Visit note: collaborative arm for valve lines

The customer supplies handling equipment to machine builders, who fit it into lines that test brass valves. They want a six-axis collaborative robot arm with a pneumatic valve gripper, to ride on their linear track. They expect 2,000 a year.

What it must do:
- Carry 5 kg at the tool face, with a reach of 886.5 mm from shoulder axis to last axis.
- Turn every joint at least 150° each way. The three joints nearest the base need 130°/s, the wrist 160°/s.
- Return to a point within ±0.05 mm.
- Grip valves 18 to 20 mm across, up to 0.5 kg, at least 220 mm beyond the tool face, down in the test fixture.
- Stop when it bumps into somebody, and hold itself and its load up when power goes.
- Keep out dust and splashes to IP54.
- Weigh no more than 32 kg with gripper and mounting, so that two people can lift it.

What it must fit:
- Track: sixteen M8 holes at x = ±85 and ±137, y = ±54 and ±128 mm. Footprint at most 360 x 320 mm.
- Arm foot: four M8 on a 148 mm circle and two round 6 mm pin holes on the same circle, both 10 mm to one side of the centreline. Any arm must fit any mounting.
- Tool face: ISO 9409-1-50-4-M6.
- Supply: 48 V, 200 W on average, from a cabinet whose emergency stop cuts it. Air at 5 bar.

The machine builders do their own repairs. A fitter must be able to change one joint on the line with hand tools, without opening its gears.

This is a middle-priced product: cost counts, but a stopped line costs the user more. We are a machining and assembly shop. Die-casting tools pay for us only above about 5,000 castings a year, and assembly is by hand.

## Design

**What the brief means in loads**

The arm is sized stretched out level, at its rated reach. The payload alone puts 5 × 9.81 × 0.8865 = 43 N m on the shoulder. With the arm's own weight and the gripper I estimate 117 N m, to be confirmed by test. Pointing outward, the tool face lies at 784 + √(102.5² + 94²) = 923 mm, which adds 2 N m. The elbow sees less than half of the 117, and the wrist about 10 N m. At full reach, ±0.05 mm is 0.2 arc minutes, so the gears must be almost free of play.

**Design decisions**

1. **Six joint modules in two sizes.** One size throughout would be simplest. But a large motor and gear weigh about 2.4 kg more than small ones. Three of them at the wrist add 7.3 × 9.81 × 0.784 = 56 N m at the shoulder, 173 in all, where its motor gives 127. Six tailored sizes would need six housing tools at 2,000 castings a year each. Two sizes give 6,000 a year each, which pays for die casting.

2. **Strain wave gears on frameless motors.** A planetary gear with one arc minute of play already moves the hand 0.26 mm. The gear's own crossed roller bearing carries the next link.

| | Base, shoulder, elbow | Wrist |
|---|---|---|
| Gear | size 25, 121:1 | size 14, 101:1 |
| Rated / peak | 83 / 207 N m | 13.5 / 34 N m |
| Motor | 1.5 N m, 3,100 rpm | 0.25 N m, 3,100 rpm |
| Speed | 150°/s | 180°/s |

   At 70% gear efficiency the shoulder needs 117 / (121 × 0.7) = 1.38 N m from its motor, and the wrist 10 / (101 × 0.7) = 0.14. The base axis is vertical and only accelerates the arm, but its bearing takes the 117 N m as tilt. Each joint has two absolute encoders, one on the motor shaft and one on the output.

3. **Wires through the middle.** Outside loops catch on people and fixtures, and slip rings for 16 A cost too much. Four wires, two for 48 V and two for data, run through a stainless tube of 6.5 bore inside the hollow motor shaft. They lie free for 152 mm in a large joint, so 175° of turn twists them 1,150° per metre. In a small joint it is 112 mm and 1,560° per metre. The gripper's two 6 mm hoses don't fit that bore, so they run outside, tied to the tubes. Their loops can still catch, so they need retractors, which aren't in the model yet.

4. **A pin brake with a slipping wheel.** A friction brake must hold the load by spring force, and its magnet must overcome that spring. Here a light spring lifts a pin between four spokes on the motor shaft, and a 1.5 W solenoid keeps it down. A rigid wheel would shock the gear in a stop from speed, so the wheel is clamped between friction linings: 130 N × 0.35 × 2 × 12.5 mm = 1.14 N m, which shims set to between 1.1 and 1.2. The mean of 1.15 holds 139 N m at the joint. Driven back through the gear it slips at about 199, and at the top setting just at the gear's peak of 207.

5. **Joints that come apart from the side.** Flanges with screws outside the barrel would add some 16 mm to its diameter. Instead, ten hexagon screws stand in the neighbour's port. Their heads pass keyholes in the output flange, the module is twisted 8° (small: 10°), and a spanner tightens them through a gap of 5.2 mm (small: 4.4). M4 at 3 N m pulls about 3,750 N, so friction carries 10 × 3,750 × 0.15 × 0.05 = 281 N m against 207. The small coupling carries 78 against 34. A radial M3 screw sets the angle.

6. **Links from tube, with one casting at the elbow.** The upper arm is 88 x 4 aluminium tube. At its bored ends 117 N m gives only 6 MPa, so the diameter serves stiffness. The forearm is 75 x 3. Welded ends would need straightening, so machined ends are bonded in over 25 mm and dowelled. The elbow turns a corner and changes diameter, which suits a hollow casting.

7. **Closing the gaps.** Lip seals and O-rings shut the grease room. A rubber band plugs each spanner gap, and foam seals each cap on its slanted rim.

8. **Mounting and gripper.** A 320 x 280 x 15 plate joins track and foot. Two round pins would jam when the hole distances differ, so one is a diamond pin, which takes up ±0.1 mm. The gripper hangs on a 124 mm bracket. Its 120° vees centre a valve, and at 42 N they hold 2 × 42 × tan 30° = 48 N before it can slip down, even without friction.

**How the pieces are made**

- Housings: die cast A380, with bearing, gear and motor seats machined.
- Base and elbow bend: gravity cast A356. At 2,000 a year they don't pay for a pressure die-casting tool.
- Caps and collar: moulded PC-ABS. Sliding rings: moulded acetal. Bands: moulded rubber.
- Output flanges, tube ends, tool flange and adapter: turned and milled 6061.
- Motor shafts: turned C45, with seats and seal tracks ground.
- Brake wheels: blanked C45, hardened to 55 HRC, with R7 at the spoke roots for the blow of a stop.
- Bracket, fingers and pads: sawn from flat bar.
- Bought: gears, motors, bearings, seals, solenoids, encoder rings, connectors, gripper and screws.

**Assembly and service**

1. Press the seal into the housing, bond the stator, lower in the shaft with its bearings, and close the rear plate.
2. Fit gear, sliding ring, output flange and wire tube.
3. Fit the brake and shim it to its slip torque. Shim both encoder gaps, then fit the drive board.
4. Thread and tie the wires with the joint at mid-travel.
5. Pin and bolt the base to the plate, then couple outward from it, plugging in the wires and closing each spanner gap with its band once the screws are tight.
6. Fit caps and collar, then gripper and hoses.

To change a joint, the fitter props up the arm beyond it, takes off the caps, pushes the bands aside, unplugs the wires, takes out the radial screws and loosens the coupling screws. The plugs inside the base and the tool flange can be reached only once the two sides are drawn apart. The upper arm has plain socket screws instead, which come right out, at the elbow end once the collar is off. For the elbow joint the forearm comes off too, since the joint's wires are tied inside it. The gear stays closed.

**Check against the brief**

- 5 kg at 886.5 mm: reach met (408 + 376 + 102.5). The load is met for part of a cycle only: 117 N m is under the gear's peak but over its 83 for full life, and the motor then gives 1.38 of its 1.5 N m. The gear bearing's tilt rating is still to be confirmed. Holding 5 kg out there all day would take a larger shoulder gear, and with it a third housing: 2,000 a year of that and 4,000 of the large one, both too few for die casting. Does the customer need that, when the valves weigh 0.5 kg?
- Travel: met by the joints, ±175° each by itself against 150; the hose loops must be tried that far. The controller sets the limits and keeps the arm off itself and its mounting; there are no hard stops.
- Speed: met, 150 and 180°/s against 130 and 160.
- ±0.05 mm: to be tested.
- Valves: met. The pads open to 22 mm and grip from 16, for 18 to 20. The vees lie 250 mm beyond the tool face, against 220, and hold 48 N against the valve's 5.
- Stopping on contact: to be tested. It relies on motor current, without torque sensors.
- Holding without power: not met yet, because the brake wheel's spokes could break, as the last section tells. The rest is to be tested. The shoulder's brake holds 139 N m against 117, but only 125 once 0.25 mm has worn off, or 120 at the lowest setting of 1.1, where the outward tool face asks for 119. That leaves out the gear's friction, which helps to hold: at 70% efficiency even this worn brake slips only at 120 / 0.7 = 171. A stronger spring would slip above the gear's peak, so this one stays, but it must be shown to stop and hold the full load with worn linings and a warm gear. There is some sag: the motor may turn 90° before a spoke meets the pin, which is 0.74° at the shoulder or about 12 mm at full reach. The other joints add to it. The gripper holds its valve only under air, so the line's valve island must keep it closed without current; the customer is still to be asked.
- IP54: to be tested.
- Mass: met, 28.5 kg of 32 by estimate, with gripper and plate.
- Track, foot and tool face: met, with sixteen M8 screws in a plate of 320 x 280 (limit 360 x 320), four M8 and two pins on 148 mm, and ISO 9409-1-50-4-M6.
- 48 V, and air at 5 bar: met, as motors and gripper are rated for them. An emergency stop lets the brake pins spring up. 200 W average: to be tested.
- Joint change with hand tools: met, with torque spanner, hexagon keys, screwdriver, and side cutters for the wires' ties.
- Cost: not costed; quotes must come before release.

Weak spots still to be mended:
- Only 0.3 mm of metal is left under the large drill points in the elbow bend. Its 17 mm flange must be thicker.
- 5 kg held 0.3 m from a wrist axis makes 14.7 N m, over the wrist gear's 13.5, so the manual must limit the load by its distance.
- The upper arm's screws are covered at the elbow end only. The shoulder end needs a collar too.
- The data wires arch up to the inside of the large caps, so the fitter must tuck them down as he closes the joint. The drive board must get a clip for them.

**An arm that could drop**

The brake wheel's spoke roots run close to their estimated fatigue limit, so repeated full-speed stops must be tested. If they break, nothing holds the joint, so the wheel must get broader spokes, worked out for its own blow on the pin. They make it heavier and stiffer, so it strikes harder, and the pin and its guide in the aluminium rear plate must be worked out along with it. That wheel isn't in the model that follows yet, and holds up its release. The larger gear isn't either, but waits for the customer's answer.

design.py (build123d, millimetres) builds the pieces and their assembly, and ends with product, the parts list, where each made piece names the folder of its shop programs. Its other words: bodies: what moves as one, the first standing still; joins: how the copies of a body hold; joints: a tree, each at 0 in the pose drawn; flexible: thin and springy; stops: copies that meet at the end of a range; couples: gears, screws, belts and cables; followers: pushed along until they touch; springs: their two ends; order: each copy with the way it comes from, and how far; show: about six seconds of the product at work; stands: false if it is held, hung or bolted down; mounted: what a wall, door or bench holds; yearly: how many are made in a year; spec: the ratings, loads, sizes and flows of such a product; drives: what moves each axis; tools: tool points with their payload; harnesses: wires and cables with their ends, holds and runs, cut to length. Part 1 of 3:

FILE: design.py
"""Six-axis collaborative arm, 5 kg payload and 886.5 reach, with its pneumatic valve gripper."""
import math
from collections import defaultdict, namedtuple
from functools import cache
from types import SimpleNamespace

from build123d import *


# ---- Axes
SHOULDER_HEIGHT = 98.5
UPPER_ARM, FOREARM = 408, 376
UPPER_ARM_OFFSET, FOREARM_OFFSET, WRIST_OFFSET, TOOL_FACE = 140.5, 121.5, 102.5, 94
TRAVEL = 175  # each way from the upright pose
POSE = {"base": 33, "shoulder": 12, "elbow": -100.5, "wrist 1": -1.5, "wrist 2": -90, "wrist 3": 100}

# ---- Fits and threads
PITCH = {2: 0.4, 2.5: 0.45, 3: 0.5, 4: 0.7, 5: 0.8, 6: 1, 8: 1.25}
CLEAR = {2: 2.4, 2.5: 2.9, 3: 3.4, 4: 4.5, 5: 5.5, 6: 6.6, 8: 9}
HEAD = {2.5: 4.5, 3: 5.5, 4: 7, 5: 8.5, 6: 10, 8: 13}  # ISO 4762
COUNTERBORE = {3: (6, 3.3), 4: (7.5, 4.4), 6: (11, 8), 8: (15, 9)}
SLIP, BOND, TIGHT = 0.04, 0.1, 0.02  # on the diameter: a spigot's play, a glue line, a bearing seat's excess
# All screws in metal go in with thread locker, which also seals the reducer screws' through holes.
# Coupling screws, class 10.9: M4 3 N m, M3 1 N m. Their washers press with 150 and 120 MPa, and friction carries 280 and 78 N m.
LEAD = 0.5  # lead-in chamfer
STOCK, CORE_DRAFT = 0.5, 0.7  # die castings: what is left for machining, and the draft of the long core

# ---- What all six joint modules share
RECESS = 5  # depth of a side port's pilot for the neighbour's flange
COUPLING_ANGLES = [a for a in range(0, 360, 30) if a % 180]  # ten screws in twelve places
LOCATOR, LOCATOR_THREAD, LOCATOR_NOTCH = 3, 5, 4.2  # radial screw that clocks a coupling, in a notch of its own width
SLANT, GASKET, GASKET_FREE = 16, 2.1, 3
BEAD, CAP_BEAD, CAP_DRAFT, CAP_BEVEL = 1.2, 3.3, 1.5, (5.5, 8)
BAND_WALL, BAND_STRETCH, BAND_BEAD, BAND_PLAY = 1, 0.016, 1.7, 0.1  # the stretch is a share of the seat's diameter
RING_STEP, RING_GRIP = 1, 0.1  # the sliding ring's seat for the band, and its excess on the reducer's outer ring
PLATE, PLATE_SPIGOT, PLATE_LIP, LIP_WIDTH = 8, 2, 1, 5.5  # rear plate
POST, SPACER, SPACER_SINK, SPACER_STUD, SPACER_THREAD, POST_AF, SMALL_THREAD = 35, 26, 3, 3, 6, 5, 5.2
NOTCH = 12  # wire notch in the rear plate and the drive board
BOARD, READER_BOARD = 1.6, 1
SHAFT_BORE, TAIL_D, TAIL_AF, TAIL_CLIP = 11.5, 19, 17.5, (18, 1.2)  # the clip is DIN 471: groove and thickness
TUBE_D, TUBE_BORE, TUBE_END_D, TUBE_FLAT = 10.5, 6.5, 9, 4.2  # wire tube; its flat for the encoder's screw is from the axis
TUBE_BEARING = (10, 15, 4)  # 6700ZZ in the motor shaft's tail: it centres the wire tube beside the encoder
DISC_D, DISC, DISC_HUB_D, DISC_LENGTH, DISC_PCD = 24, 2, 13, 5, 17  # flange of the wire tube
DISC_DOWEL, DISC_DOWEL_AT = (2.5, 6), (DISC_PCD / 2, 0)  # it clocks the tube, and so the output's encoder, on the output flange
BUSH_D, BUSH_HEAD, BUSH_SHANK, BUSH_EXCESS, BUSH_TONGUE = 11, 1.5, 2, 0.2, (1.5, 3, 3)  # a bush is bonded in; the wires slide through it and are tied to its tongue
# The gear's grease room is shut by three lip seals and two O-rings; the joints inside the reducer come sealed
NOSE_SEAL, NOSE_BOSS, NOSE_TRACK, NOSE_LEAD = (14, 20, 3), (24, 2), (-0.8, 2.5), 0.9  # in the output flange; boss and track are from its inner face
O_RING, O_GROOVE = 1, (1.4, 0.75)  # squeezed by 25%, and the groove filled to 75%
# Heights over the rear plate
CLUTCH_Z, CLUTCH, LINING, WHEEL, TUBE_BEARING_Z = 1, 1, 0.5, 2, 4
WHEEL_Z = CLUTCH_Z + CLUTCH + LINING
CLUTCH_TOP = WHEEL_Z + WHEEL + LINING + CLUTCH
BOARD_Z = SPACER - SPACER_SINK
# Encoders: two absolute nonius rings, each squared by a shoulder and locked by a set screw on a flat.
# The motor ring's air gap is set by the shims under the readers' spacers, and then the output ring's by its own shim
READER_SPACER, READER_STUD, READER_CHIP, AIR_GAP = 15, 5, 0.9, 0.4
READER_SHIM, RING_SHIM = (3, 6, 0.5), (TUBE_END_D, 15, 0.5)  # DIN 988, picked from 0.1 to 0.9
READER_Z = READER_SHIM[2] + READER_SPACER
MAGNET_RING_D, MAGNET_RING, POLE_PAIRS, POLE, TRACK_PITCH = 30, 1.5, 32, 1.28, 3.6
READER_R = POLE_PAIRS * POLE / math.pi - TRACK_PITCH / 2  # the iC-MU lies midway between master and nonius track
MOTOR_RING_Z, OUTPUT_RING_Z = READER_Z - READER_CHIP - AIR_GAP, READER_Z + READER_BOARD + READER_CHIP + AIR_GAP  # the magnets' faces
MOTOR_HUB, OUTPUT_HUB, SET_SCREW = (24, 4.4, 3), (16, 4, 2.6), (2, 3)  # a hub's diameter, and its end and its screw from the magnet's face
TAIL_Z = MOTOR_RING_Z - MAGNET_RING  # the motor's ring lies on the shaft's end
RING_SEAT = RING_SHIM[2] + OUTPUT_HUB[1]
TUBE_JOURNAL = OUTPUT_RING_Z + OUTPUT_HUB[1] - TUBE_BEARING_Z + 1  # it floats in its bearing, with its shoulder 1 clear
READER_POSTS = [(-25, -10), (-9, -25.5)]
# Pin brake. A long-travel wave spring clamps the wheel between the linings of two keyed discs. After bedding in, the shims under the circlip
# are picked on a torque gauge, 4% for each 0.1, until it slips at 1.1 to 1.2 N m (small: 0.2 to 0.23). The mean holds 139 N m (22) at the joint without the gear's friction,
# against the loaded arm's 117 (10), and slips at 199 (31) with it, under the gear's peak of 207 (34). With 0.25 worn off, 125 (19) are left.
CLUTCH_SHIM = (TAIL_D, 26, 0.8)  # DIN 988, picked from 0.4 to 1.2
BRAKE_ANGLE, BRAKE_R, BRAKE_LIFT = 97, 22, WHEEL_Z
WHEEL_D, WHEEL_HUB_D, SPOKES, SPOKE, LINING_BORE = 46, 30, 4, 4, 20  # a spoke meets the pin's head with its flat flank
SPOKE_ROOT, SPOKE_TIP = 7, 1  # radii; the wide root bears the blow on the pin in a stop from full speed
PIN_D, PIN_SHANK, PIN_HEAD_D, PIN_HEAD, PIN_BORE, PIN_ROOF = 5, 8, 8, 1.6, 3.2, 0.5  # the spring lies inside the pin, so the guide begins at the plate's face
GUIDE_REAMED, GUIDE_DEPTH, GUIDE_VENT = 8.5, 9, 1.5
SPRING_D, SPRING_WIRE, SPRING_COILS, SPRING_FREE, SPRING_FITTED = 2.8, 0.25, 20, 16, GUIDE_DEPTH + PIN_ROOF  # 0.48 N with the brake set, 0.78 N released
BRACKET_Z, BRACKET, BRACKET_FEET = WHEEL_Z + WHEEL + 1, 2.5, [(0.5, 10.5), (0.5, -10.5)]
SOLENOID_R, SOLENOID_D, SOLENOID, SOLENOID_NOSE, SOLENOID_ROD = 25, 14, 10.5, (6, 0.5), 2  # its rod presses on the pin's head, outside the spokes
# Sockets on the boards, as x, y and the way that they face, and their nets from pin 1 on
ENCODER_SOCKETS, BRAKE_SOCKET, TOOL_SOCKETS = [(3, -23.5, 270), (3, -14, 90)], (-2, 28, 270), [(9.5, 12, 230), (12, -12, 135), (-8, 0, 180)]
ENCODER_WINDOW, BRAKE_WINDOW, BRAKE_WINDOW_D = (12, 5), (-12.5, 24), 6.5  # the two plugs come up through the drive board
PEG_D, PEG_REACH, PEG_SPREAD = 1.7, 2.54, 2.5  # the two pegs of the small motor's Nano-Fit socket, from its middle
POWER_NETS, BUS_NETS, MOTOR_NETS, BRAKE_NETS = ["+48V", "GND"], ["CANH", "CANL"], ["U", "V", "W"], ["COIL", "BRAKE"]
ENCODER_NETS = ["+5V", "GND", "CS_OUTPUT", "CS_MOTOR", "SCK", "MOSI", "MISO"]
TOOL_NETS = ["GND", "TOOL_V", "DIO1", "DIO2", "DIO3", "DIO4", "AI1", "AI2"]
WaveSpring, WAVES = namedtuple("WaveSpring", "bore outside strip free fitted force"), 3.5  # two turns of flat wire, crest to crest


def module_sizes(large):
    """Sizes of a joint module. Z runs from the output to the cap, X out of the side port, and the origin is where they cross."""
    def pick(for_large, for_small):
        return for_large if large else for_small

    m = SimpleNamespace(name=pick("Large", "Small"), large=large)
    m.barrel_d, m.port_d, m.blend = pick(117, 77), pick(115, 75), pick(2.5, 3)
    m.port, m.out, m.end, m.top, m.rim = pick(68.5, 48.5), pick(-72, -54), pick(-61, -44.5), pick(80.5, 60), pick(44, 28)
    m.crease = pick((-60.5, -28), (-41.5, -25))  # the saddle-shaped step: lowest and highest
    m.cap_wall, m.cap_edge, m.post_r, m.post_angles = pick(3, 2.6), pick(4, 2.5), pick(50, 31), pick((45, 135, 225, 315), (60, 180, 300))
    # Keyhole coupling
    m.screw, m.coupling_pcd, m.keyhole_d, m.twist = pick(4, 3), pick(100, 62), pick(8.5, 6.8), pick(8, 10)
    m.pilot_d, m.flange, m.band, m.coupling_thread = m.port_d - 4, pick(6.5, 6), pick(8.5, 7), pick(9, 7)
    m.hexagon, m.screw_lengths = pick((7, 2.8), (5.5, 2)), pick((14, 20, 35), (12, 16, 22))  # coupling, flange and reducer screws
    m.washer, m.gear_sink = pick((8, 0.8), (6, 0.6)), pick(1, 0)  # captive washer, and the spot face for the reducer's screws
    m.low_head = pick(2.8, 2)
    m.face, m.floor, m.pilot_play = m.out - RECESS, m.port - RECESS, pick(0.1, 0.05)
    m.rib, m.port_rings, m.pocket = pick(3, 2), pick((16, 19, 42, 45, 54), (13, 15, 26, 28, 34.5)), pick(36, 23)
    # Hat-type strain wave gear, size 25 or 14, with its crossed roller bearing
    m.ratio, m.rated, m.peak, m.speed = pick(121, 101), pick(83, 13.5), pick(207, 34), pick(150, 180)  # the torques are the gear's ratings
    m.gear_d, m.gear_front, m.gear_back, m.hat = pick(110, 70), pick(-62.5, -46), pick(-35, -29), pick(3, 2.5)
    m.gear_pcd, m.gear_angles = pick(102, 64), pick([15 + 30 * k for k in range(12)], [22.5 + 45 * k for k in range(8)])
    m.spline_d, m.spline_front, m.spline, m.mesh_d = pick(85, 50), pick(-69, -52.5), pick(9, 6), pick(62, 35.6)
    m.spline_pcd, m.spline_angles = pick(77, 44), pick([22.5 * k for k in range(16)], [a for a in range(0, 360, 30) if a % 90])
    m.roller, m.roller_pcd, m.rollers, m.roller_z = pick(6, 3.5), pick(87, 52), 36, pick(-46, -36.5)
    m.output_seal, m.flange_hub_d = pick((95, 4), (58, 3)), pick(88, 52.5)
    m.spline_o_ring, m.hat_o_ring = pick(66, 37), pick(94, 56)  # their bores; both lie inside the screws
    m.cam_bore, m.cam_af, m.cam_z, m.cam_hub = pick(22, 16), pick(20, 15), pick(-63, -47.5), pick(14, 9.5)
    m.cam_clip = pick((21, 1.2), (15.2, 1))  # DIN 471 groove and thickness
    # Frameless motor, its bearings and its seal
    m.stator_d, m.stator_bore, m.stack_z, m.stack, m.winding = pick(88, 50), pick(50, 30), pick(-20, -18), pick(40, 20), pick(7, 4)
    m.rotor_bore, m.lead_angle = pick(38, 22), pick(180, 158)
    m.seal, m.front_bearing, m.rear_bearing = pick((25, 32, 4), (17, 23, 3)), pick((25, 37, 7), (17, 26, 5)), pick((25, 37, 7), (20, 32, 7))
    m.front_z, m.bulkhead, m.sleeve = m.gear_back + pick(6, 4.5), pick((5, 6.5), (4, 5.5)), 2.8
    m.gear_thread = pick(10, 7.5)
    m.deck = m.top - 42  # upper face of the rear plate
    # With its room 0.5 too long the bearings' spring still gives 175 or 65 N, over the cam's thrust at peak torque of 166 or 49 N
    m.bearing_spring = pick(WaveSpring(30.5, 36.5, 0.6, 4.7, 2, 215), WaveSpring(26.5, 31.5, 0.4, 4.7, 2, 80))
    m.clutch_spring = pick(WaveSpring(20, 26, 0.35, 4, 1.5, 130), WaveSpring(20, 26, 0.2, 4, 1.5, 24))
    m.seat, m.rear_z = m.deck - PLATE, m.deck - PLATE_LIP - m.bearing_spring.fitted - m.rear_bearing[2]
    m.clip_z = m.deck + CLUTCH_TOP + m.clutch_spring.fitted + CLUTCH_SHIM[2]
    m.plate_d, m.board_d = m.barrel_d - pick(9, 8), m.barrel_d - pick(11, 10)
    m.spacer_r, m.spacer_angles = pick(48.5, 29.5), pick(range(30, 360, 60), range(45, 360, 90))
    m.lead_r, m.plug_r, m.plug_notch, m.bus_r = pick(36, 21), pick(42, 25), pick(15, 12), m.stator_d / 2 + pick(7.5, 7)
    m.rim_sockets = pick([(28, -3, 270), (28, 12, 0)], [(17, -2, 270), (16, 8, 0)])  # power and bus, for the wires from the side port
    m.hub_sockets = pick([(16, 20, 180), (-10, -30, 90)], [(9, 18, 180), (-9, -17, 90)])  # and for those from the wire tube
    m.motor_socket_r, m.lead_notch = pick(19.5, 13.8), pick((46, 14), (31, 9))  # the radius and width of the notch for the motor's leads
    m.amps, m.bush_bore = pick(9.5, 2), pick(5, 4)  # the motor's rated current, and the bore that the four wires slide through
    m.feed, m.fuse = pick("+48V", "FEED"), pick(16, 6.3)  # the large boards hang on the cabinet's fuse; a small one has its own behind its inlet
    m.hub_wires, m.rim_wires, m.port_wire, m.motor_wire = pick((43, 43, 152), (39, 31, 112)), pick((69, 71), (64, 61)), pick(51, 30), pick(50, 48)  # free lengths
    m.tube = m.deck + OUTPUT_RING_Z + OUTPUT_HUB[1] - m.face
    return m


LARGE, SMALL = module_sizes(True), module_sizes(False)

# ---- Base
BASE_D, BASE_FLANGE, BASE_NECK_D, BASE_HEIGHT = 170, 15, 120, SHOULDER_HEIGHT + LARGE.out
BASE_PCD, BASE_HOLE, DOWEL, DOWEL_OFFSET, DOWEL_SEAT = 148, 8.6, 6, 10, 7
DIAMOND_D, DIAMOND_HEAD, DIAMOND_LAND, DIAMOND_ANGLE = DOWEL - SLIP, 5, 1, 60  # the second pin under the base is relieved, so that it only clocks it
DIAMOND_COLLAR, DIAMOND_SEAT = (8, 2), (9, 2.2)  # its collar stops in a counterbore of the plate, just under the base
BASE_ROOM_D, BASE_FLOOR = 84, 5
BOSS_WIDTH, BOSS_HEIGHT, BOSS_FACE, INLET_Z, INLET_THREAD = 38, 25, 83, 13, (16, 1)
INLET_SEAT_D, INLET_DEPTH, INLET_WAY, BOLT_SEAT = 22, 10, 12, (17, 0.5)
CAST_DRAFT, CAST_STOCK = 2, 1.5
CARRIAGE, CARRIAGE_CORNER = (320, 280, 15), 3  # the plate of the linear track
CARRIAGE_SCREWS = [(x, y) for x in (-137, -85, 85, 137) for y in (-128, -54, 54, 128)]  # four into each of the track's guide blocks
CARRIAGE_SCREW = 16
CARRIAGE_TOP = COUNTERBORE[8][1] + CARRIAGE_SCREW

# ---- Upper arm, elbow and forearm
ARM_TUBE_D, ARM_TUBE_WALL, ARM_FLANGE, ARM_FLANGE_BORE = 88, 4, 10.5, 72
SOCKET, SOCKET_SKIM = 25, 0.5  # length of the bonded tube ends, and what is bored from their diameter
TUBE_DOWEL, TUBE_DOWEL_Z, FOREARM_DOWEL_ANGLE = (5, 8), 12, 135  # a flush dowel clocks and locks each bonded end
ARM_TUBE = UPPER_ARM - 2 * (LARGE.floor + ARM_FLANGE)
COLLAR, COLLAR_WALL, COLLAR_SCREW, COLLAR_SQUEEZE = 29.5, 1.8, (49, 11.5), 0.04
COLLAR_GROOVE = (2.5, 1)  # width and depth of the flange's groove for the collar's bead
BEND_PORT, BEND_RISE, BEND_SKIRT, BEND_FULLNESS, BEND_WALL = 70, FOREARM_OFFSET + LARGE.out, 8, 2.4, 5
BEND_BORES, BEND_FLANGES = (86, 50), (17, 16)  # large and small end
FOREARM_D, FOREARM_WALL = SMALL.port_d, 3
FOREARM_GAP, FOREARM_LIP = 5, 1  # the spanner gap, which leaves a jaw 4.4 over the washers, and the lip that the tube stops on
FOREARM_SHOULDER = SMALL.flange + FOREARM_GAP + FOREARM_LIP
FOREARM_TUBE = FOREARM - BEND_PORT - SMALL.port - 2 * (FOREARM_SHOULDER - RECESS)
TIE_MOUNT, TIE_MOUNT_Z = (10, 5, 3.2), 10.5  # a bonded saddle for the wires' tie, inside each end of the forearm
FOREARM_BAND, FOREARM_BAND_FEET, FOREARM_BAND_SQUEEZE = 2.5, 12, 0.25  # its wall; its feet stand on the hub between the screws

# ---- Tool end: ISO 9409-1-50-4-M6
TOOL_PCD, TOOL_SPIGOT_D, TOOL_SPIGOT, TOOL_RECESS_D, TOOL_RECESS, TOOL_THREAD = 50, 63, 7, 31.5, 8, 6
TOOL_TAP = TOOL_THREAD + 1.5 * PITCH[6]  # the tap runs on past the usable thread
TOOL_RING, TOOL_RING_BORE, TOOL_ROOM_D, TOOL_FLOOR = 11.5, 45, 54, 12.5
TOOL_BODY = TOOL_FACE + SMALL.out - TOOL_RING
TOOL_SCREW_ANGLES = [a for a in range(15, 360, 30) if a not in (15, 195)]
TOOL_PORT_Z, TOOL_PORT_TIP, TOOL_PORT_FACE, TOOL_PORT_THREAD = 21.5, 47, 36.5, (8, 0.5)
TOOL_BOARD_D, TOOL_BOARD_LIFT, TOOL_BOARD_PCD, TOOL_BOARD_ANGLES = 51, 3, 43, (0, 105, 255)
QUARTERS = (45, 135, 225, 315)

# ---- Gripper and its air lines
ADAPTER_D, ADAPTER, ADAPTER_RIM, GRIPPER_TURN = 84, 22, 5, -45
STEM_LENGTH, STEM_WIDTH, STEM_DEPTH, STEM_HEAD, STEM_FOOT, STEM_SCREWS, STEM_HOLE = 124, 15, 28, 14, 8, 32, (4, 12)
GRIPPER_WIDTH, GRIPPER, GUIDE, JAW_X, JAW_STROKE, JAW = 42, 58, (56, 14, 10), 15, 5, (8, 10, 20)
FINGER, FINGER_PLATE, FINGER_WIDTH, FINGER_SCREWS = 46, 4, 14, (6, 15)
FINGER_VEE, ADAPTER_THREAD = (36, 3.2, 120), 13  # the vee's place, depth and angle: its flanks centre valves up to 22 across
AIR_PORTS, FITTING, HOSE_D, TIE_WIDTH, TIE = [(6, 22), (-6, 30)], (14, 15), 13.5, 3.6, 1
ARM_TIES, FOREARM_TIES, STEM_TIE, ARM_TIE_HEAD, FOREARM_TIE_HEAD = (150, 263), (129, 266), 78, -100, -155


# ---- Helpers
def tan(degrees):
    return math.tan(math.radians(degrees))


def polar(r, degrees):
    return r * math.cos(math.radians(degrees)), r * math.sin(math.radians(degrees))


def circle_of(pcd, angles):
    return [polar(pcd / 2, a) for a in angles]


def outline(profile):
    """Corners (radius, z) of a turned profile that is given as (diameter, z) or (diameter, z, chamfer)."""
    corners, points = [Vector(p[0] / 2, p[1]) for p in profile], []
    for k, (corner, given) in enumerate(zip(corners, profile)):
        neighbours = (corners[k - 1], corners[(k + 1) % len(corners)])
        points += [corner + (n - corner).normalized() * given[2] for n in neighbours] if len(given) > 2 else [corner]
    return [(p.X, p.Y) for p in points]


def section(profile, radius=0, rounded=()):
    """Half section of a round piece, with the corners numbered in rounded filleted."""
    with BuildSketch(Plane.XZ) as sketch:
        Polygon(*outline(profile), align=None)
        for k in rounded:
            fillet(sketch.vertices().sort_by_distance((profile[k][0] / 2, profile[k][1], 0))[0], radius)
    return sketch.sketch


def sleeve_profile(bore, outside, length, edge=0.3):
    return [(bore, 0, edge), (outside, 0, edge), (outside, length, edge), (bore, length, edge)]


def drill_depth(thread, pitch):
    return thread + 3 * pitch


def tapped(size, thread, pitch=None):
    """What drill and tap take out of a blind hole that runs down from z = 0."""
    pitch = pitch or PITCH[size]
    core, depth = size - pitch, drill_depth(thread, pitch)
    with BuildPart() as hole:
        revolve(section([(0, 0), (size, 0), (size, -thread), (core, -thread), (core, -depth), (0, -depth - core / 2 * tan(20))]), Axis.Z)
    return hole.part


def plain(d, depth):
    """A flat-ended hole that runs down from z = 0."""
    return Solid.make_cylinder(d / 2, depth, Plane.XY.offset(-depth))


def holes(hole, face, points=((0, 0),)):
    """A pattern of one hole at these points of a face."""
    return [face.location * Pos(*p) * hole for p in points]


def top(z):
    return Plane.XY.offset(z)


def underside(z):
    return Plane((0, 0, z), (1, 0, 0), (0, 0, -1))


def side(x, z=0):
    """A face that looks along +X, with its own x upward."""
    return Plane((x, 0, z), (0, 0, 1), (1, 0, 0))


def rim_plane(m, lift=0):
    return Plane((0, 0, m.rim + lift), (1, 0, tan(SLANT)), (-tan(SLANT), 0, 1))


def locator_notch(m, rim):
    with BuildPart() as notch:
        with BuildSketch():
            with Locations((m.port_d / 2, 0)):
                Rectangle(8, LOCATOR)
        extrude(amount=-LOCATOR_NOTCH)
    return holes(notch.part, rim)


def port_cuts(m, rim):
    """Machining of a port whose rim is that plane: face, pilot, ten threads and the locating screw's notch."""
    with BuildPart() as pilot:
        revolve(section([(0, -RECESS), (m.pilot_d, -RECESS), (m.pilot_d, 0, 0.3), (m.port_d + 8, 0), (m.port_d + 8, 2), (0, 2)]), Axis.Z)
    return holes(pilot.part, rim) + holes(tapped(m.screw, m.coupling_thread), rim.offset(-RECESS), circle_of(m.coupling_pcd, COUPLING_ANGLES)) + locator_notch(m, rim)


# ---- Joint housing
def housing_skin(m):
    """The outside as cast: barrel, blended side port, saddle-shaped step and the bead at the slanted rim."""
    r, (low, high) = m.barrel_d / 2, m.crease
    with BuildPart() as step:
        with BuildSketch(Plane.YZ):
            with BuildLine():
                ThreePointArc((-r, high), (0, low), (r, high))
                Polyline((r, high), (r + 2, high + 2), (r + 2, m.end - 5), (-r - 2, m.end - 5), (-r - 2, high + 2), (-r, high))
            make_face()
            scale(by=(1.01, 1, 1), about=(0, 0, 0))
        extrude(amount=r + 2, both=True)
        Cylinder(m.port_d / 2, 4 * r, mode=Mode.SUBTRACT)
    with BuildPart() as bead:
        Cylinder(r + BEAD, 4 * r)
        split(bisect_by=rim_plane(m, -3), keep=Keep.TOP)
        split(bisect_by=rim_plane(m), keep=Keep.BOTTOM)
        for k, size in ((-1, 0.3), (0, 1.8)):
            chamfer(bead.faces().filter_by(GeomType.PLANE).sort_by(Axis.Z)[k].edges(), size)
    with BuildPart() as skin:
        Cylinder(r, 4 * r, rotation=(0, 0, 180))
        with BuildSketch(side(0)):
            Circle(m.port_d / 2)
        extrude(amount=m.port + STOCK)
        fillet(skin.edges().filter_by(GeomType.BSPLINE), m.blend)
        add(bead.part)
        split(bisect_by=rim_plane(m), keep=Keep.BOTTOM)
        split(bisect_by=top(m.end - STOCK), keep=Keep.TOP)
        add(step.part, mode=Mode.SUBTRACT)
    return skin.part


def land_d(m):
    return m.seal[1] - 2


def gear_room(m):
    """What the die leaves open for the reducer"""
    mouth, floor, hole = m.gear_d - STOCK, m.gear_back - STOCK, land_d(m) - 2 * STOCK
    with BuildPart() as room:
        revolve(section([(0, m.end - 1), (mouth, m.end - 1), (mouth - 2 * (floor - m.end) * tan(1.5), floor), (hole + 0.5, floor), (hole, m.front_z), (0, m.front_z)], 1, [2]), Axis.Z)
    return room.part


def motor_room(m):
    """What the die leaves open behind the bulkhead: the stator's sleeve, and round it a ribbed wire way"""
    def drafted(d, start, z):
        return d + 2 * (z - start) * tan(CORE_DRAFT), z

    crown, mouth, hub = m.seat + STOCK, m.rim + m.barrel_d / 2 * tan(SLANT) + 2, m.front_z + m.front_bearing[2] + STOCK
    inner_floor, outer_floor = (m.gear_back + t for t in m.bulkhead)
    wall, sleeve, bore, seat = m.barrel_d - 4.6, m.stator_d + 2 * m.sleeve, m.stator_d - STOCK, m.front_bearing[1]
    with BuildPart() as room:
        revolve(section([(0, m.front_z), (land_d(m) - 2 * STOCK, m.front_z), (land_d(m) - STOCK, m.front_z + STOCK), (seat - 1, m.front_z + STOCK), (seat - STOCK, hub),
                         (seat + 5, hub), (seat + 5.6, inner_floor), (m.stator_d - 3.6, inner_floor), (m.stator_d - 3, m.stack_z + STOCK),
                         drafted(bore, crown, m.stack_z + STOCK), (bore, crown), (sleeve, crown), (drafted(sleeve, outer_floor, crown)[0], outer_floor),
                         drafted(wall, mouth, outer_floor), (wall, mouth), (0, mouth)], 0.8, [6, 7, 12, 13]), Axis.Z)
        with BuildSketch(top(outer_floor - 1)):
            with PolarLocations(m.stator_d / 2 + 8, len(m.spacer_angles), m.spacer_angles[0]):
                Rectangle(14, 5.8 + 2 * (m.seat - outer_floor) * tan(CORE_DRAFT))
        extrude(amount=m.seat - outer_floor - 0.5, taper=CORE_DRAFT, mode=Mode.SUBTRACT)
        with Locations(*[(*p, m.seat - 2) for p in circle_of(2 * m.spacer_r, m.spacer_angles)]):
            Cone(2.8, 2.65, 2 + STOCK, align=(Align.CENTER, Align.CENTER, Align.MIN), mode=Mode.SUBTRACT)
    return room.part


def port_room(m):
    """What the die leaves open in the side port: pilot, two rings of pockets between ribs, and the wire window."""
    centre, *rings = m.port_rings
    inward = Plane((m.floor + STOCK, 0, 0), (0, 0, 1), (-1, 0, 0))
    with BuildPart() as room:
        for inner, outer, rib in ((*rings[:2], m.rib), (*rings[2:], 2 * m.screw)):
            with BuildSketch(inward) as pockets:
                Circle(outer)
                Circle(inner, mode=Mode.SUBTRACT)
                with PolarLocations(outer / 2, 12):
                    Rectangle(outer + 2, rib, mode=Mode.SUBTRACT)
                fillet(pockets.vertices(), 1.5)
            extrude(amount=m.pocket, taper=1)
        with BuildSketch(inward):
            Circle(centre)
        extrude(amount=m.pocket, taper=2)
        Cylinder(m.barrel_d / 2, 2 * m.barrel_d, rotation=(0, 0, 180), mode=Mode.SUBTRACT)
        with BuildSketch(inward):
            with Locations((9, 0)):
                RectangleRounded(30, 11, 4)
        extrude(amount=11.5, taper=2)
        with BuildSketch(inward.offset(-RECESS - 1)):
            Circle((m.pilot_d - STOCK) / 2)
        extrude(amount=RECESS + 1, taper=2)
    return room.part


def housing(m):
    seal_d, seal = m.seal[1:]
    seat_d, hub = m.front_bearing[1], m.front_z + m.front_bearing[2]
    with BuildPart() as part:
        add(housing_skin(m))
        add([gear_room(m), motor_room(m)], mode=Mode.SUBTRACT)
        # Seats of the reducer, the shaft seal, the front bearing, the stator and the rear plate
        revolve(section([(0, m.end - 1), (m.barrel_d, m.end - 1), (m.barrel_d, m.end), (m.gear_d, m.end, LEAD), (m.gear_d, m.gear_back), (seal_d, m.gear_back, LEAD),
                         (seal_d, m.gear_back + seal), (land_d(m), m.gear_back + seal), (land_d(m), m.front_z), (seat_d, m.front_z), (seat_d, hub, LEAD),
                         (seat_d + 8, hub), (seat_d + 8, m.stack_z), (m.stator_d, m.stack_z), (m.stator_d, m.seat, LEAD),
                         (2 * m.spacer_r + 9, m.seat), (2 * m.spacer_r + 9, m.seat + 1), (0, m.seat + 1)]), Axis.Z, mode=Mode.SUBTRACT)
        add(holes(tapped(m.screw, m.gear_thread), underside(m.gear_back), circle_of(m.gear_pcd, m.gear_angles))
            + holes(tapped(SPACER_STUD, SPACER_THREAD), top(m.seat), circle_of(2 * m.spacer_r, m.spacer_angles)) + port_cuts(m, side(m.port)), mode=Mode.SUBTRACT)
        add(port_room(m), mode=Mode.SUBTRACT)
    return part.part


def make_large_housing():
    return housing(LARGE)


def make_small_housing():
    return housing(SMALL)


# ---- Cap and gasket
def cap_dome(m, wall):
    """The drafted cup of the cap, set in by wall; the large one has a blended bevel all round, the small one two sloping facets."""
    d, crown, (inset, drop) = m.barrel_d + 1 - 2 * wall, m.top - wall, (size * (1 - wall / 12) for size in CAP_BEVEL)
    edge = d - 2 * crown * tan(CAP_DRAFT)
    corners = [(edge + 2 * drop * tan(CAP_DRAFT), crown - drop), (edge - 2 * inset, crown)] if m.large else [(edge, crown)]
    with BuildPart() as dome:
        revolve(section([(0, 0), (d, 0), *corners, (0, crown)], max(m.cap_edge - wall, 1), range(2, 2 + len(corners))), Axis.Z)
        for way in () if m.large else (1, -1):
            split(bisect_by=Plane((0, way * 29, crown), z_dir=(0, way * tan(22), 1)), keep=Keep.BOTTOM)
    return dome.part


def screw_bays(m, z, width):
    """Round-ended bays that run outward from each cap screw."""
    with BuildSketch(top(z)) as bays:
        with PolarLocations(m.post_r + 6, len(m.post_angles), m.post_angles[0]):
            SlotCenterToCenter(12, width)
    return bays.sketch


def cap_skin(m):
    with BuildPart() as bead:
        Cone(m.barrel_d / 2 + BEAD + m.rim * tan(0.6), m.barrel_d / 2 + BEAD - m.rim * tan(0.6), 2 * m.rim, align=(Align.CENTER, Align.CENTER, Align.MIN))
        split(bisect_by=rim_plane(m, GASKET + CAP_BEAD), keep=Keep.BOTTOM)
        chamfer(bead.edges().filter_by(GeomType.ELLIPSE), 0.9)
    with BuildPart() as skin:
        add(cap_dome(m, 0))
        add(bead.part)
        split(bisect_by=rim_plane(m, GASKET), keep=Keep.TOP)
        extrude(screw_bays(m, m.top + 1, 7), amount=4, dir=(0, 0, -1), taper=3, mode=Mode.SUBTRACT)
    return skin.part


def cap_room(m):
    """The inside of the cap, less the bosses that sit on the posts, with the screw holes."""
    with BuildPart() as room:
        add(cap_dome(m, m.cap_wall))
        extrude(screw_bays(m, m.top, 10.4), amount=m.top - m.deck - POST + 1, dir=(0, 0, -1), taper=2, mode=Mode.SUBTRACT)
        with Locations(*[(*p, m.deck + POST - 2) for p in circle_of(2 * m.post_r, m.post_angles)]):
            Cone(3.4, 3, 2, align=(Align.CENTER, Align.CENTER, Align.MIN))
            Cylinder(CLEAR[3] / 2, 6, align=(Align.CENTER, Align.CENTER, Align.MIN))
    return room.part


def cap(m):
    with BuildPart() as part:
        add(cap_skin(m))
        add(cap_room(m), mode=Mode.SUBTRACT)
    return part.part


def make_large_cap():
    return cap(LARGE)


def make_small_cap():
    return cap(SMALL)


def gasket_ellipses(m):
    return [(r / math.cos(math.radians(SLANT)), r) for r in (m.barrel_d / 2 + 1, m.barrel_d / 2 - 2.2)]


def gasket(m):
    with BuildPart() as part:
        with BuildSketch():
            outer, inner = gasket_ellipses(m)
            Ellipse(*outer)
            Ellipse(*inner, mode=Mode.SUBTRACT)
        extrude(amount=GASKET_FREE)
    return part.part


def make_large_gasket():
    return gasket(LARGE)


def make_small_gasket():
    return gasket(SMALL)


# ---- Elbow bend
def bend_sections(wall):
    """Circles that fan round the inner corner, from the elbow joint's face to the forearm's."""
    r, throat = LARGE.port_d / 2, BEND_RISE - FOREARM_D / 2 - BEND_SKIRT
    pivot, reach, rise, faces = Vector(r + throat, 0, BEND_SKIRT), 2 * r + throat, FOREARM_D + throat, []
    for angle in range(0, 91, 15):
        c, s = polar(1, angle)
        far, ray = (abs(c / reach) ** BEND_FULLNESS + abs(s / rise) ** BEND_FULLNESS) ** (-1 / BEND_FULLNESS), Vector(-c, 0, s)
        faces.append(Face(Wire.make_circle((far - throat) / 2 - wall, Plane(pivot + ray * (far + throat) / 2, -ray, (s, 0, c)))))
    return faces


def bend_skin():
    faces = bend_sections(0)
    with BuildPart() as skin:
        loft(faces)
        extrude(faces[0], amount=-BEND_SKIRT - CAST_STOCK)
        extrude(faces[-1], amount=BEND_PORT + CAST_STOCK - faces[-1].center().X)
    return skin.part


def bend_room():
    """The sand core's room, which leaves a flange at each end"""
    with BuildPart() as room:
        loft(bend_sections(BEND_WALL))
        split(bisect_by=top(BEND_FLANGES[0]), keep=Keep.TOP)
        split(bisect_by=side(BEND_PORT - BEND_FLANGES[1]), keep=Keep.BOTTOM)
        for m, rim, bore, flange in zip((LARGE, SMALL), BEND_RIMS, BEND_BORES, BEND_FLANGES):
            add(rim.offset(CAST_STOCK).location * plain(bore, flange + CAST_STOCK + 3))
            add(rim.offset(CAST_STOCK).location * plain(m.pilot_d - 4 * CAST_STOCK, RECESS))
    return room.part


BEND_RIMS = Plane((0, 0, 0), (-1, 0, 0), (0, 0, -1)), Plane((BEND_PORT, 0, BEND_RISE), (0, -1, 0), (1, 0, 0))


def make_elbow_bend():
    with BuildPart() as part:
        add(bend_skin())
        add(bend_room(), mode=Mode.SUBTRACT)
        add(port_cuts(LARGE, BEND_RIMS[0]) + port_cuts(SMALL, BEND_RIMS[1]), mode=Mode.SUBTRACT)
    return part.part


# ---- Base
def base_casting():
    slope, low, high = tan(CAST_DRAFT), -CAST_STOCK, BASE_HEIGHT + CAST_STOCK
    pilot, floor = LARGE.pilot_d - 2 * CAST_STOCK, high - RECESS
    with BuildPart() as boss:
        with BuildSketch(Plane.YZ.offset(-LARGE.pilot_d / 2)) as front:
            Trapezoid(BOSS_WIDTH + 2, BOSS_HEIGHT, 90 - CAST_DRAFT, align=(Align.CENTER, Align.MIN))
            fillet(front.vertices().group_by(Axis.Y)[-1], 5)
        extrude(amount=-BASE_D / 4)
        Cone(BASE_D / 2, BASE_D / 2 - high * slope, high, align=(Align.CENTER, Align.CENTER, Align.MIN), mode=Mode.INTERSECT)
    with BuildPart() as part:
        revolve(section([(0, low), (BASE_D - 2 * low * slope, low), (BASE_D - 2 * BASE_FLANGE * slope, BASE_FLANGE), (BASE_NECK_D + 2 * (high - BASE_FLANGE) * slope, BASE_FLANGE),
                         (BASE_NECK_D, high), (pilot, high), (pilot - 1, floor), (BASE_ROOM_D, floor), (BASE_ROOM_D - 2, BASE_FLOOR), (0, BASE_FLOOR)], 2, [2, 3, 8]), Axis.Z)
        add(boss.part)
    return part.part


BASE_DOWELS = [(DOWEL_OFFSET, way * math.sqrt((BASE_PCD / 2) ** 2 - DOWEL_OFFSET ** 2)) for way in (1, -1)]
INLET_FACE = Plane((-BOSS_FACE, 0, INLET_Z), (0, 0, 1), (-1, 0, 0))


def make_carriage_plate():
    length, width, thick = CARRIAGE
    with BuildPart() as part:
        with BuildSketch():
            RectangleRounded(length, width, CARRIAGE_CORNER)
        extrude(amount=thick)
        with Locations(top(thick)):
            with Locations(*circle_of(BASE_PCD, QUARTERS)):
                Hole(8 / 2)
            with Locations(*BASE_DOWELS):
                Hole((DOWEL - TIGHT) / 2)
            with Locations(BASE_DOWELS[1]):
                Hole(DIAMOND_SEAT[0] / 2, DIAMOND_SEAT[1])
            with Locations(*CARRIAGE_SCREWS):
                CounterBoreHole(CLEAR[8] / 2, COUNTERBORE[8][0] / 2, COUNTERBORE[8][1])
    return part.part


def make_base():
    with BuildPart() as part:
        add(base_casting())
        split(bisect_by=Plane.XY, keep=Keep.TOP)
        add(port_cuts(LARGE, top(BASE_HEIGHT)), mode=Mode.SUBTRACT)
        with Locations(top(BASE_FLANGE)):
            with Locations(*circle_of(BASE_PCD, QUARTERS)):
                CounterBoreHole(BASE_HOLE / 2, BOLT_SEAT[0] / 2, BOLT_SEAT[1])
            with Locations(*BASE_DOWELS):
                Hole(DOWEL / 2)
        add(holes(plain(INLET_SEAT_D, 4), INLET_FACE.offset(4)) + holes(tapped(INLET_THREAD[0], INLET_DEPTH, INLET_THREAD[1]), INLET_FACE), mode=Mode.SUBTRACT)
        add(holes(plain(INLET_WAY, BOSS_FACE - BASE_ROOM_D / 2 + 4), INLET_FACE), mode=Mode.SUBTRACT)  # wire way
    return part.part


# ---- Keyhole coupling: output flange, forearm end, sliding ring and band
def turned(profile):
    with BuildPart() as part:
        revolve(section(profile), Axis.Z)
    return part.part


def band_seat(m):
    return m.port_d - 2 * BAND_WALL


def flange_rim(m, lip):
    """Pilot and lip of a keyhole flange."""
    return [(m.pilot_d - m.pilot_play, 0, LEAD), (m.pilot_d - m.pilot_play, RECESS + 0.1), (lip, RECESS + 0.1), (lip, m.flange), (m.flange_hub_d, m.flange)]


def locator_face(m):
    return side(m.pilot_d / 2, RECESS / 2)


def locator_hole(m):
    return holes(tapped(LOCATOR, LOCATOR_THREAD), locator_face(m))


def keyholes(m):
    r = m.coupling_pcd / 2
    with BuildSketch() as keyhole:
        SlotArc(Edge.make_circle(r, start_angle=0, end_angle=m.twist), CLEAR[m.screw])
        with Locations(polar(r, m.twist)):
            Circle(m.keyhole_d / 2)
    with BuildSketch() as pattern:
        add([keyhole.sketch.rotate(Axis.Z, a) for a in COUPLING_ANGLES])
    return pattern.sketch


def output_flange_profile(m, stock=0):
    """stock: what the lathe leaves in the seal's seat; the face round the seal's boss is then still uncut."""
    web, pilot, seat, (boss_d, boss) = m.spline_front - m.face, m.spline_d, NOSE_SEAL[1] - stock, NOSE_BOSS
    face, floor = [(pilot, web + boss)] if stock else [(pilot, web), (boss_d, web), (boss_d, web + boss)], web + boss - NOSE_SEAL[2]
    return [(DISC_D + 0.4, 0, 0.3), *flange_rim(m, band_seat(m)), (m.flange_hub_d, web + 3, 0.3), (pilot, web + 3, LEAD), *face,
            (seat, web + boss, 0.3 + stock / 2), (seat, floor), (DISC_HUB_D, floor, LEAD), (DISC_HUB_D, DISC, 0.3), (DISC_D + 0.4, DISC)]


def output_flange(m):
    bore, depth = COUNTERBORE[m.screw]
    with BuildPart() as part:
        revolve(section(output_flange_profile(m)), Axis.Z)
        extrude(keyholes(m), amount=m.flange, dir=(0, 0, 1), mode=Mode.SUBTRACT)
        with Locations(underside(0)):
            with Locations(*circle_of(m.spline_pcd, m.spline_angles)):
                CounterBoreHole(CLEAR[m.screw] / 2, bore / 2, depth)
            with Locations(*circle_of(DISC_PCD, QUARTERS)):
                Hole(2 / 2)
            with Locations(DISC_DOWEL_AT):
                Hole((DISC_DOWEL[0] - TIGHT) / 2)
        add(locator_hole(m), mode=Mode.SUBTRACT)
    return part.part


def make_large_output_flange():
    return output_flange(LARGE)


def make_small_output_flange():
    return output_flange(SMALL)


def sliding_ring_z(m):
    return m.out + m.band - RING_STEP


def sliding_ring_profile(m):
    """It is pressed onto the reducer's outer ring, up to the housing, so it stays clear of the spanner gap; the band slides on its step."""
    seat, height, bore = m.gear_front - sliding_ring_z(m), m.end - sliding_ring_z(m), m.gear_d - TIGHT - RING_GRIP
    return [(m.gear_d, 0), (band_seat(m), 0), (band_seat(m), RING_STEP), (m.port_d, RING_STEP), (m.port_d - 0.15, height), (bore, height, 0.3), (bore, seat)]


def make_large_sliding_ring():
    return turned(sliding_ring_profile(LARGE))


def make_small_sliding_ring():
    return turned(sliding_ring_profile(SMALL))


def band_profile(m):
    bore = round(band_seat(m) * (1 - BAND_STRETCH), 1)  # its free bore; the swelling of its outside when stretched on is left out
    bead, low, end = band_seat(m) - 2 * BAND_BEAD, m.flange - RECESS, m.band - BAND_PLAY  # the bead keeps it in the spanner gap
    return [(bore, BAND_PLAY), (m.port_d, BAND_PLAY), (m.port_d, end), (bore, end), (bore, end - RING_STEP), (bead, end - RING_STEP), (bead, low, 0.3), (bore, low)]


def make_large_seam_band():
    return turned(band_profile(LARGE))


def make_small_seam_band():
    return turned(band_profile(SMALL))


# ---- Motor shaft, rear plate and wire tube
def groove(d, floor, z0, z1):
    return [(d, z0), (floor, z0), (floor, z1), (d, z1)]

def shaft_profile(m, stock=0):
    """stock: what is left on the cam's seat, the bearing seats and the seal tracks for grinding."""
    (floor, clip), cam, tail = m.cam_clip, m.cam_bore - TIGHT + stock, TAIL_D - SLIP
    front, rear, rotor, hub = m.front_bearing[0] + TIGHT / 2 + stock, m.rear_bearing[0] + TIGHT / 2 + stock, m.rotor_bore - SLIP, m.front_z + m.front_bearing[2]
    (nose, collar), track = (m.spline_front + z for z in NOSE_TRACK), NOSE_SEAL[0] + stock
    lead_in = [(NOSE_SEAL[0] - 1, nose), (track, nose + NOSE_LEAD * (1 + stock))]
    end, seat, shoulder = m.deck + TAIL_Z, TUBE_BEARING[1] - TIGHT / 2, m.deck + TUBE_BEARING_Z
    neck = [(rotor, m.stack_z + m.stack + 1, LEAD), (rear - stock + 3, m.stack_z + m.stack + 1), (rear - stock + 3, m.rear_z)] if m.large else [(rotor, m.rear_z, 0.3)]
    return [(SHAFT_BORE, nose, 0.2), *lead_in, (track, collar), (cam, collar, 0.2),
            *groove(cam, floor, m.cam_z - clip - 0.05, m.cam_z + 0.05), (cam, m.cam_z + m.cam_hub), (front, m.cam_z + m.cam_hub + 1),
            (front, hub), (front - stock + 2.6, hub), (front - stock + 2.6, hub + 0.6), (rotor + 3, hub + 0.6), (rotor + 3, m.stack_z), (rotor, m.stack_z), *neck,
            (rear, m.rear_z), (rear, m.deck + CLUTCH_Z, 0.2), (tail, m.deck + CLUTCH_Z), *groove(tail, TAIL_CLIP[0], m.clip_z - 0.1, m.clip_z + TAIL_CLIP[1]),
            (tail, end, 0.3), (seat, end, 0.3), (seat, shoulder), (SHAFT_BORE, shoulder)]


def motor_shaft(m):
    with BuildPart() as part:
        revolve(section(shaft_profile(m)), Axis.Z)
        for face, across in ((underside(m.cam_z + m.cam_hub), m.cam_af), (top(m.deck + CLUTCH_Z), TAIL_AF)):  # flats for the cam and the clutch discs
            with BuildSketch(face):
                with GridLocations(across - SLIP + 5, 0, 2, 1):
                    Rectangle(5, 20)
            extrude(amount=20, mode=Mode.SUBTRACT)
    return part.part


def make_large_motor_shaft():
    return motor_shaft(LARGE)


def make_small_motor_shaft():
    return motor_shaft(SMALL)


BRAKE, PUSHER = (Rot(0, 0, BRAKE_ANGLE) * Pos(r, 0) for r in (BRAKE_R, SOLENOID_R))
BRAKE_SCREWS = [tuple((PUSHER * Pos(*p)).position)[:2] for p in BRACKET_FEET]


def notches(z, *cuts):
    """Round-ended notches that run out through a rim, each as (angle, radius of its end's centre, width)."""
    with BuildSketch(top(z)) as sketch:
        for angle, r, width in cuts:
            with PolarLocations(r + 12, 1, angle):
                SlotCenterToCenter(24, width)
    return sketch.sketch


def rear_plate_profile(m):
    seat, spigot = m.rear_bearing[1], m.stator_d - TIGHT
    return [(seat, -PLATE_SPIGOT, LEAD), (spigot, -PLATE_SPIGOT, 0.3), (spigot, 0), (m.plate_d, 0, 0.3), (m.plate_d, PLATE, LEAD),
            (seat - 2 * LIP_WIDTH, PLATE, 0.3), (seat - 2 * LIP_WIDTH, PLATE - PLATE_LIP), (seat, PLATE - PLATE_LIP)]


def wire_notches(m):
    return [(0, m.bus_r + 1, NOTCH), (m.lead_angle, m.plug_r - 1, m.plug_notch)]


def spacer_seats(m):
    return [(a, m.spacer_r, 9) for a in m.spacer_angles]


def rear_plate(m):
    with BuildPart() as part:
        revolve(section(rear_plate_profile(m)), Axis.Z)
        extrude(notches(-PLATE_SPIGOT, *wire_notches(m)), amount=PLATE + PLATE_SPIGOT, mode=Mode.SUBTRACT)
        extrude(notches(PLATE - SPACER_SINK, *spacer_seats(m)), amount=SPACER_SINK, mode=Mode.SUBTRACT)
        with Locations(top(PLATE)):
            with Locations(*circle_of(2 * m.post_r, m.post_angles)):
                Hole(3 / 2)
            with Locations(*circle_of(2 * m.spacer_r, m.spacer_angles)):
                Hole(CLEAR[SPACER_STUD] / 2)
            with Locations(BRAKE):
                CounterBoreHole(GUIDE_VENT / 2, (PIN_D - 0.1) / 2, GUIDE_DEPTH)
                Hole(PIN_D / 2, GUIDE_REAMED)
        add(holes(tapped(2.5, SMALL_THREAD), top(PLATE), BRAKE_SCREWS + READER_POSTS), mode=Mode.SUBTRACT)
    return part.part


def make_large_rear_plate():
    return rear_plate(LARGE)


def make_small_rear_plate():
    return rear_plate(SMALL)


def wire_tube_profile(m):
    bonded, journal, seat, shoulder = TUBE_END_D - SLIP, TUBE_BEARING[0] - TIGHT / 2, TUBE_END_D - TIGHT, m.tube - RING_SEAT
    return [(TUBE_BORE, 0, 0.3), (bonded, 0, 0.3), (bonded, DISC_LENGTH), (TUBE_D, DISC_LENGTH), (TUBE_D, m.tube - TUBE_JOURNAL), (journal, m.tube - TUBE_JOURNAL),
            (journal, shoulder), (seat, shoulder), (seat, m.tube, 0.3), (TUBE_BORE, m.tube, 0.3)]


def wire_tube(m):
    with BuildPart() as part:
        revolve(section(wire_tube_profile(m)), Axis.Z)
        with BuildSketch(top(m.tube)):
            with Locations((TUBE_FLAT + 1, 0)):
                Rectangle(2, TUBE_END_D)
        extrude(amount=-OUTPUT_HUB[1], mode=Mode.SUBTRACT)
    return part.part


def make_large_wire_tube():
    return wire_tube(LARGE)


def make_small_wire_tube():
    return wire_tube(SMALL)


TUBE_DISC = [(TUBE_END_D, 0), (DISC_D, 0), (DISC_D, DISC, 0.3), (DISC_HUB_D - SLIP, DISC), (DISC_HUB_D - SLIP, DISC_LENGTH, 0.3), (TUBE_END_D, DISC_LENGTH, 0.3)]


def make_tube_disc():
    with BuildPart() as part:
        revolve(section(TUBE_DISC), Axis.Z)
        with Locations(*circle_of(DISC_PCD, QUARTERS)):
            Hole(CLEAR[2] / 2)
        with Locations(DISC_DOWEL_AT):
            Hole(DISC_DOWEL[0] / 2)
    return part.part


# ---- Pin brake
def double_d(d, across):
    with BuildSketch() as sketch:
        Circle(d / 2)
        Rectangle(across, d, mode=Mode.INTERSECT)
    return sketch.sketch


def make_brake_wheel():
    with BuildPart() as part:
        with BuildSketch() as star:
            Circle(WHEEL_HUB_D / 2)
            with PolarLocations(WHEEL_D / 4, SPOKES, 45):
                Rectangle(WHEEL_D / 2, SPOKE)
            fillet(star.vertices().group_by(SortBy.DISTANCE)[0].filter_by(lambda v: abs(v.Y) > 1), SPOKE_ROOT)
            fillet(star.vertices().group_by(SortBy.DISTANCE)[-1], SPOKE_TIP)
            Circle((TAIL_D + 0.1) / 2, mode=Mode.SUBTRACT)
        extrude(amount=WHEEL)
    return part.part


def make_clutch_disc():
    with BuildPart() as part:
        with BuildSketch():
            Circle(WHEEL_HUB_D / 2)
            add(double_d(TAIL_D + SLIP, TAIL_AF + SLIP), mode=Mode.SUBTRACT)
        extrude(amount=CLUTCH)
    return part.part


def brake_pin_profile(stock=0):
    shank = PIN_D - SLIP + stock
    return [(0, PIN_ROOF), (PIN_BORE, PIN_ROOF), (PIN_BORE, -PIN_SHANK), (shank, -PIN_SHANK, 0.3), (shank, 0), (PIN_HEAD_D, 0), (PIN_HEAD_D, PIN_HEAD, 0.2), (0, PIN_HEAD)]


def make_brake_pin():
    return turned(brake_pin_profile())


def ring(bore, outside, height):
    return turned([(bore, 0), (outside, 0), (outside, height), (bore, height)])


def make_brake_spring():
    return ring(SPRING_D - 2 * SPRING_WIRE, SPRING_D, SPRING_FITTED)


def bracket_casting():
    with BuildPart() as part:
        with BuildSketch(top(BRACKET_Z)) as plan:
            Rectangle(SOLENOID_NOSE[0] + 4.5, 2 * BRACKET_FEET[0][1] + 7.5)
            fillet(plan.vertices(), 3)
        extrude(amount=BRACKET, taper=3)
        with Locations(*BRACKET_FEET):
            Cone(2.7, 3.1, BRACKET_Z, align=(Align.CENTER, Align.CENTER, Align.MIN))
    return part.part


def make_solenoid_bracket():
    with BuildPart() as part:
        add(bracket_casting())
        Hole(SOLENOID_NOSE[0] / 2)
        with Locations(*BRACKET_FEET):
            Hole(CLEAR[2.5] / 2)
    return part.part


# ---- Circuit boards
def drive_board(m):
    with BuildPart() as part:
        with BuildSketch():
            Circle(m.board_d / 2)
            Circle(TUBE_BORE / 2, mode=Mode.SUBTRACT)
            add(notches(0, wire_notches(m)[0], (m.lead_angle, *m.lead_notch), *[(a, m.post_r, 7) for a in m.post_angles]), mode=Mode.SUBTRACT)
            with Locations(ENCODER_SOCKETS[0][:2]):
                SlotOverall(*ENCODER_WINDOW, mode=Mode.SUBTRACT)
            with Locations(BRAKE_WINDOW):
                Circle(BRAKE_WINDOW_D / 2, mode=Mode.SUBTRACT)
            for way in () if m.large else (1, -1):
                with Locations(Rot(0, 0, m.lead_angle) * Pos(m.motor_socket_r + PEG_REACH, way * PEG_SPREAD)):
                    Circle(PEG_D / 2, mode=Mode.SUBTRACT)
            with Locations(*circle_of(2 * m.spacer_r, m.spacer_angles)):
                Circle(3.2 / 2, mode=Mode.SUBTRACT)
        extrude(amount=BOARD)
    return part.part


def make_large_drive_board():
    return drive_board(LARGE)


def make_small_drive_board():
    return drive_board(SMALL)


def make_encoder_board():
    with BuildPart() as part:
        with BuildSketch() as plan:
            Polygon((-27.5, -1.5), (-28.5, -13.5), (-16.5, -16), (-15, -29), (11, -29), (14, -1.5), align=None)
            fillet(plan.vertices(), 2)
            Circle(TUBE_BEARING[0] / 2 + 1, mode=Mode.SUBTRACT)
            with Locations(*READER_POSTS):
                Circle(2.7 / 2, mode=Mode.SUBTRACT)
        extrude(amount=READER_BOARD)
    return part.part


def make_tool_board():
    with BuildPart() as part:
        with BuildSketch():
            Circle(TOOL_BOARD_D / 2)
            with Locations(*circle_of(TOOL_BOARD_PCD, TOOL_BOARD_ANGLES)):
                Circle(2.7 / 2, mode=Mode.SUBTRACT)
        extrude(amount=BOARD)
    return part.part


# ---- Upper arm and forearm
def socket_d(outside, wall):
    return outside - 2 * wall + SOCKET_SKIM


def arm_tube_profile(outside, wall, length):
    bore, socket, depth = outside - 2 * wall, socket_d(outside, wall), SOCKET + 1
    return [(socket, 0, LEAD), (outside, 0, 0.3), (outside, length, 0.3), (socket, length, LEAD), (socket, length - depth), (bore, length - depth - 1), (bore, depth + 1), (socket, depth)]


def dowel_face(d, z, angle=0):
    return Plane(Rot(0, 0, angle) * side(d / 2, z).location)


def tube_dowel_faces(outside, length):
    return [dowel_face(outside, z) for z in (TUBE_DOWEL_Z, length - TUBE_DOWEL_Z)]


def link_tube(outside, wall, length):
    with BuildPart() as part:
        revolve(section(arm_tube_profile(outside, wall, length)), Axis.Z)
        add([face.location * plain(TUBE_DOWEL[0] - TIGHT, TUBE_DOWEL[1]) for face in tube_dowel_faces(outside, length)], mode=Mode.SUBTRACT)
    return part.part


def make_upper_arm_tube():
    return link_tube(ARM_TUBE_D, ARM_TUBE_WALL, ARM_TUBE)


def make_forearm_tube():
    return link_tube(FOREARM_D, FOREARM_WALL, FOREARM_TUBE)


ARM_FLANGE_DOWEL = dowel_face(socket_d(ARM_TUBE_D, ARM_TUBE_WALL), ARM_FLANGE + TUBE_DOWEL_Z)
FOREARM_END_DOWEL = dowel_face(socket_d(FOREARM_D, FOREARM_WALL), FOREARM_SHOULDER + TUBE_DOWEL_Z, FOREARM_DOWEL_ANGLE)


def arm_flange_profile():
    pilot, spigot, end = LARGE.pilot_d - LARGE.pilot_play, socket_d(ARM_TUBE_D, ARM_TUBE_WALL) - BOND, ARM_FLANGE + SOCKET
    return [(ARM_FLANGE_BORE, 0, LEAD), (pilot, 0, LEAD), *groove(pilot, pilot - 2 * COLLAR_GROOVE[1], RECESS, RECESS + COLLAR_GROOVE[0]), (pilot, ARM_FLANGE, 1),
            (spigot, ARM_FLANGE), (spigot, end, 1), (ARM_FLANGE_BORE, end, LEAD)]


def make_upper_arm_flange():
    bore, depth = COUNTERBORE[LARGE.screw]
    with BuildPart() as part:
        revolve(section(arm_flange_profile()), Axis.Z)
        with Locations(top(ARM_FLANGE)):
            with Locations(*circle_of(LARGE.coupling_pcd, COUPLING_ANGLES)):
                CounterBoreHole(CLEAR[LARGE.screw] / 2, bore / 2, depth)
        add(locator_hole(LARGE) + holes(plain(*TUBE_DOWEL), ARM_FLANGE_DOWEL), mode=Mode.SUBTRACT)
    return part.part


def forearm_end_profile():
    spigot, shoulder = socket_d(FOREARM_D, FOREARM_WALL) - BOND, FOREARM_SHOULDER
    return [(TOOL_RING_BORE, 0, LEAD), *flange_rim(SMALL, FOREARM_D), (SMALL.flange_hub_d, shoulder - FOREARM_LIP), (FOREARM_D, shoulder - FOREARM_LIP), (FOREARM_D, shoulder),
            (spigot, shoulder), (spigot, shoulder + SOCKET, 1), (63, shoulder + SOCKET, LEAD), (63, shoulder + 4), (TOOL_RING_BORE, shoulder + 4, LEAD)]


def make_forearm_end():
    with BuildPart() as part:
        revolve(section(forearm_end_profile()), Axis.Z)
        extrude(keyholes(SMALL), amount=SMALL.flange, dir=(0, 0, 1), mode=Mode.SUBTRACT)
        add(locator_hole(SMALL) + holes(plain(*TUBE_DOWEL), FOREARM_END_DOWEL), mode=Mode.SUBTRACT)
    return part.part


def make_forearm_band():
    """Drawn as it stands free, about the middle of the spanner gap that it plugs."""
    bore, half, foot = FOREARM_D - 2 * FOREARM_BAND, FOREARM_GAP / 2 + FOREARM_BAND_SQUEEZE, SMALL.flange_hub_d / 2 - FOREARM_BAND_SQUEEZE
    with BuildPart() as part:
        revolve(section([(bore, -half, 0.8), (FOREARM_D, -half, 0.3), (FOREARM_D, half, 0.3), (bore, half, 0.8)]), Axis.Z)
        with BuildSketch():
            with PolarLocations(foot, FOREARM_BAND_FEET, 180 / FOREARM_BAND_FEET):
                Rectangle(bore / 2 + 1 - foot, FOREARM_BAND, align=(Align.MIN, Align.CENTER))
        extrude(amount=half - 1, both=True)
    return part.part


COLLAR_GAP, COLLAR_SEATS = 0.2, (2.5, 7.5)  # from the split: the half's edge, and the floors of its two screw wells


def collar_body(wall):
    """The flared collar as a full round, set in by wall."""
    wide, narrow, shoulder = LARGE.port_d / 2 - wall, ARM_TUBE_D / 2 + 3.5 - wall, ARM_FLANGE - RECESS
    grip = ARM_TUBE_D / 2 - COLLAR_SQUEEZE
    lip = [(grip, COLLAR - wall + 0.2), (grip, COLLAR + 1), (0, COLLAR + 1)] if wall else [(0, COLLAR + 1)]
    width, depth = COLLAR_GROOVE
    bead = [(wide - depth, -1), (wide - depth, width - 0.5), (wide, width - 0.1)] if wall else [(wide + 0.1, 0.2)]
    with BuildPart() as body:
        with BuildSketch(Plane.XZ):
            with BuildLine():
                Polyline((0, -1), *bead, (wide, shoulder))
                Spline((wide, shoulder), (wide - 6, COLLAR - 9.5), (narrow, COLLAR - wall), tangents=[(-0.02, 1), (-0.3, 1)])
                Polyline((narrow, COLLAR - wall), *lip, (0, -1))
            make_face()
        revolve(axis=Axis.Z)
    return body.part


def collar_skin():
    y, z = COLLAR_SCREW
    with BuildPart() as skin:
        add(collar_body(0), rotation=(0, 0, 180))
        split(bisect_by=side(COLLAR_GAP), keep=Keep.TOP)
        for end, way in ((0.3, 1), (COLLAR - 0.1, -1)):  # draft on both end faces
            split(bisect_by=Plane((0, 0, end), z_dir=(-tan(0.6), 0, way)), keep=Keep.TOP)
        for way, floor in zip((1, -1), COLLAR_SEATS):
            with BuildSketch(Plane.YZ.offset(floor)):
                with Locations((way * y, z)):
                    Circle(3)
            extrude(amount=35, taper=-0.7, mode=Mode.SUBTRACT)
    return skin.part
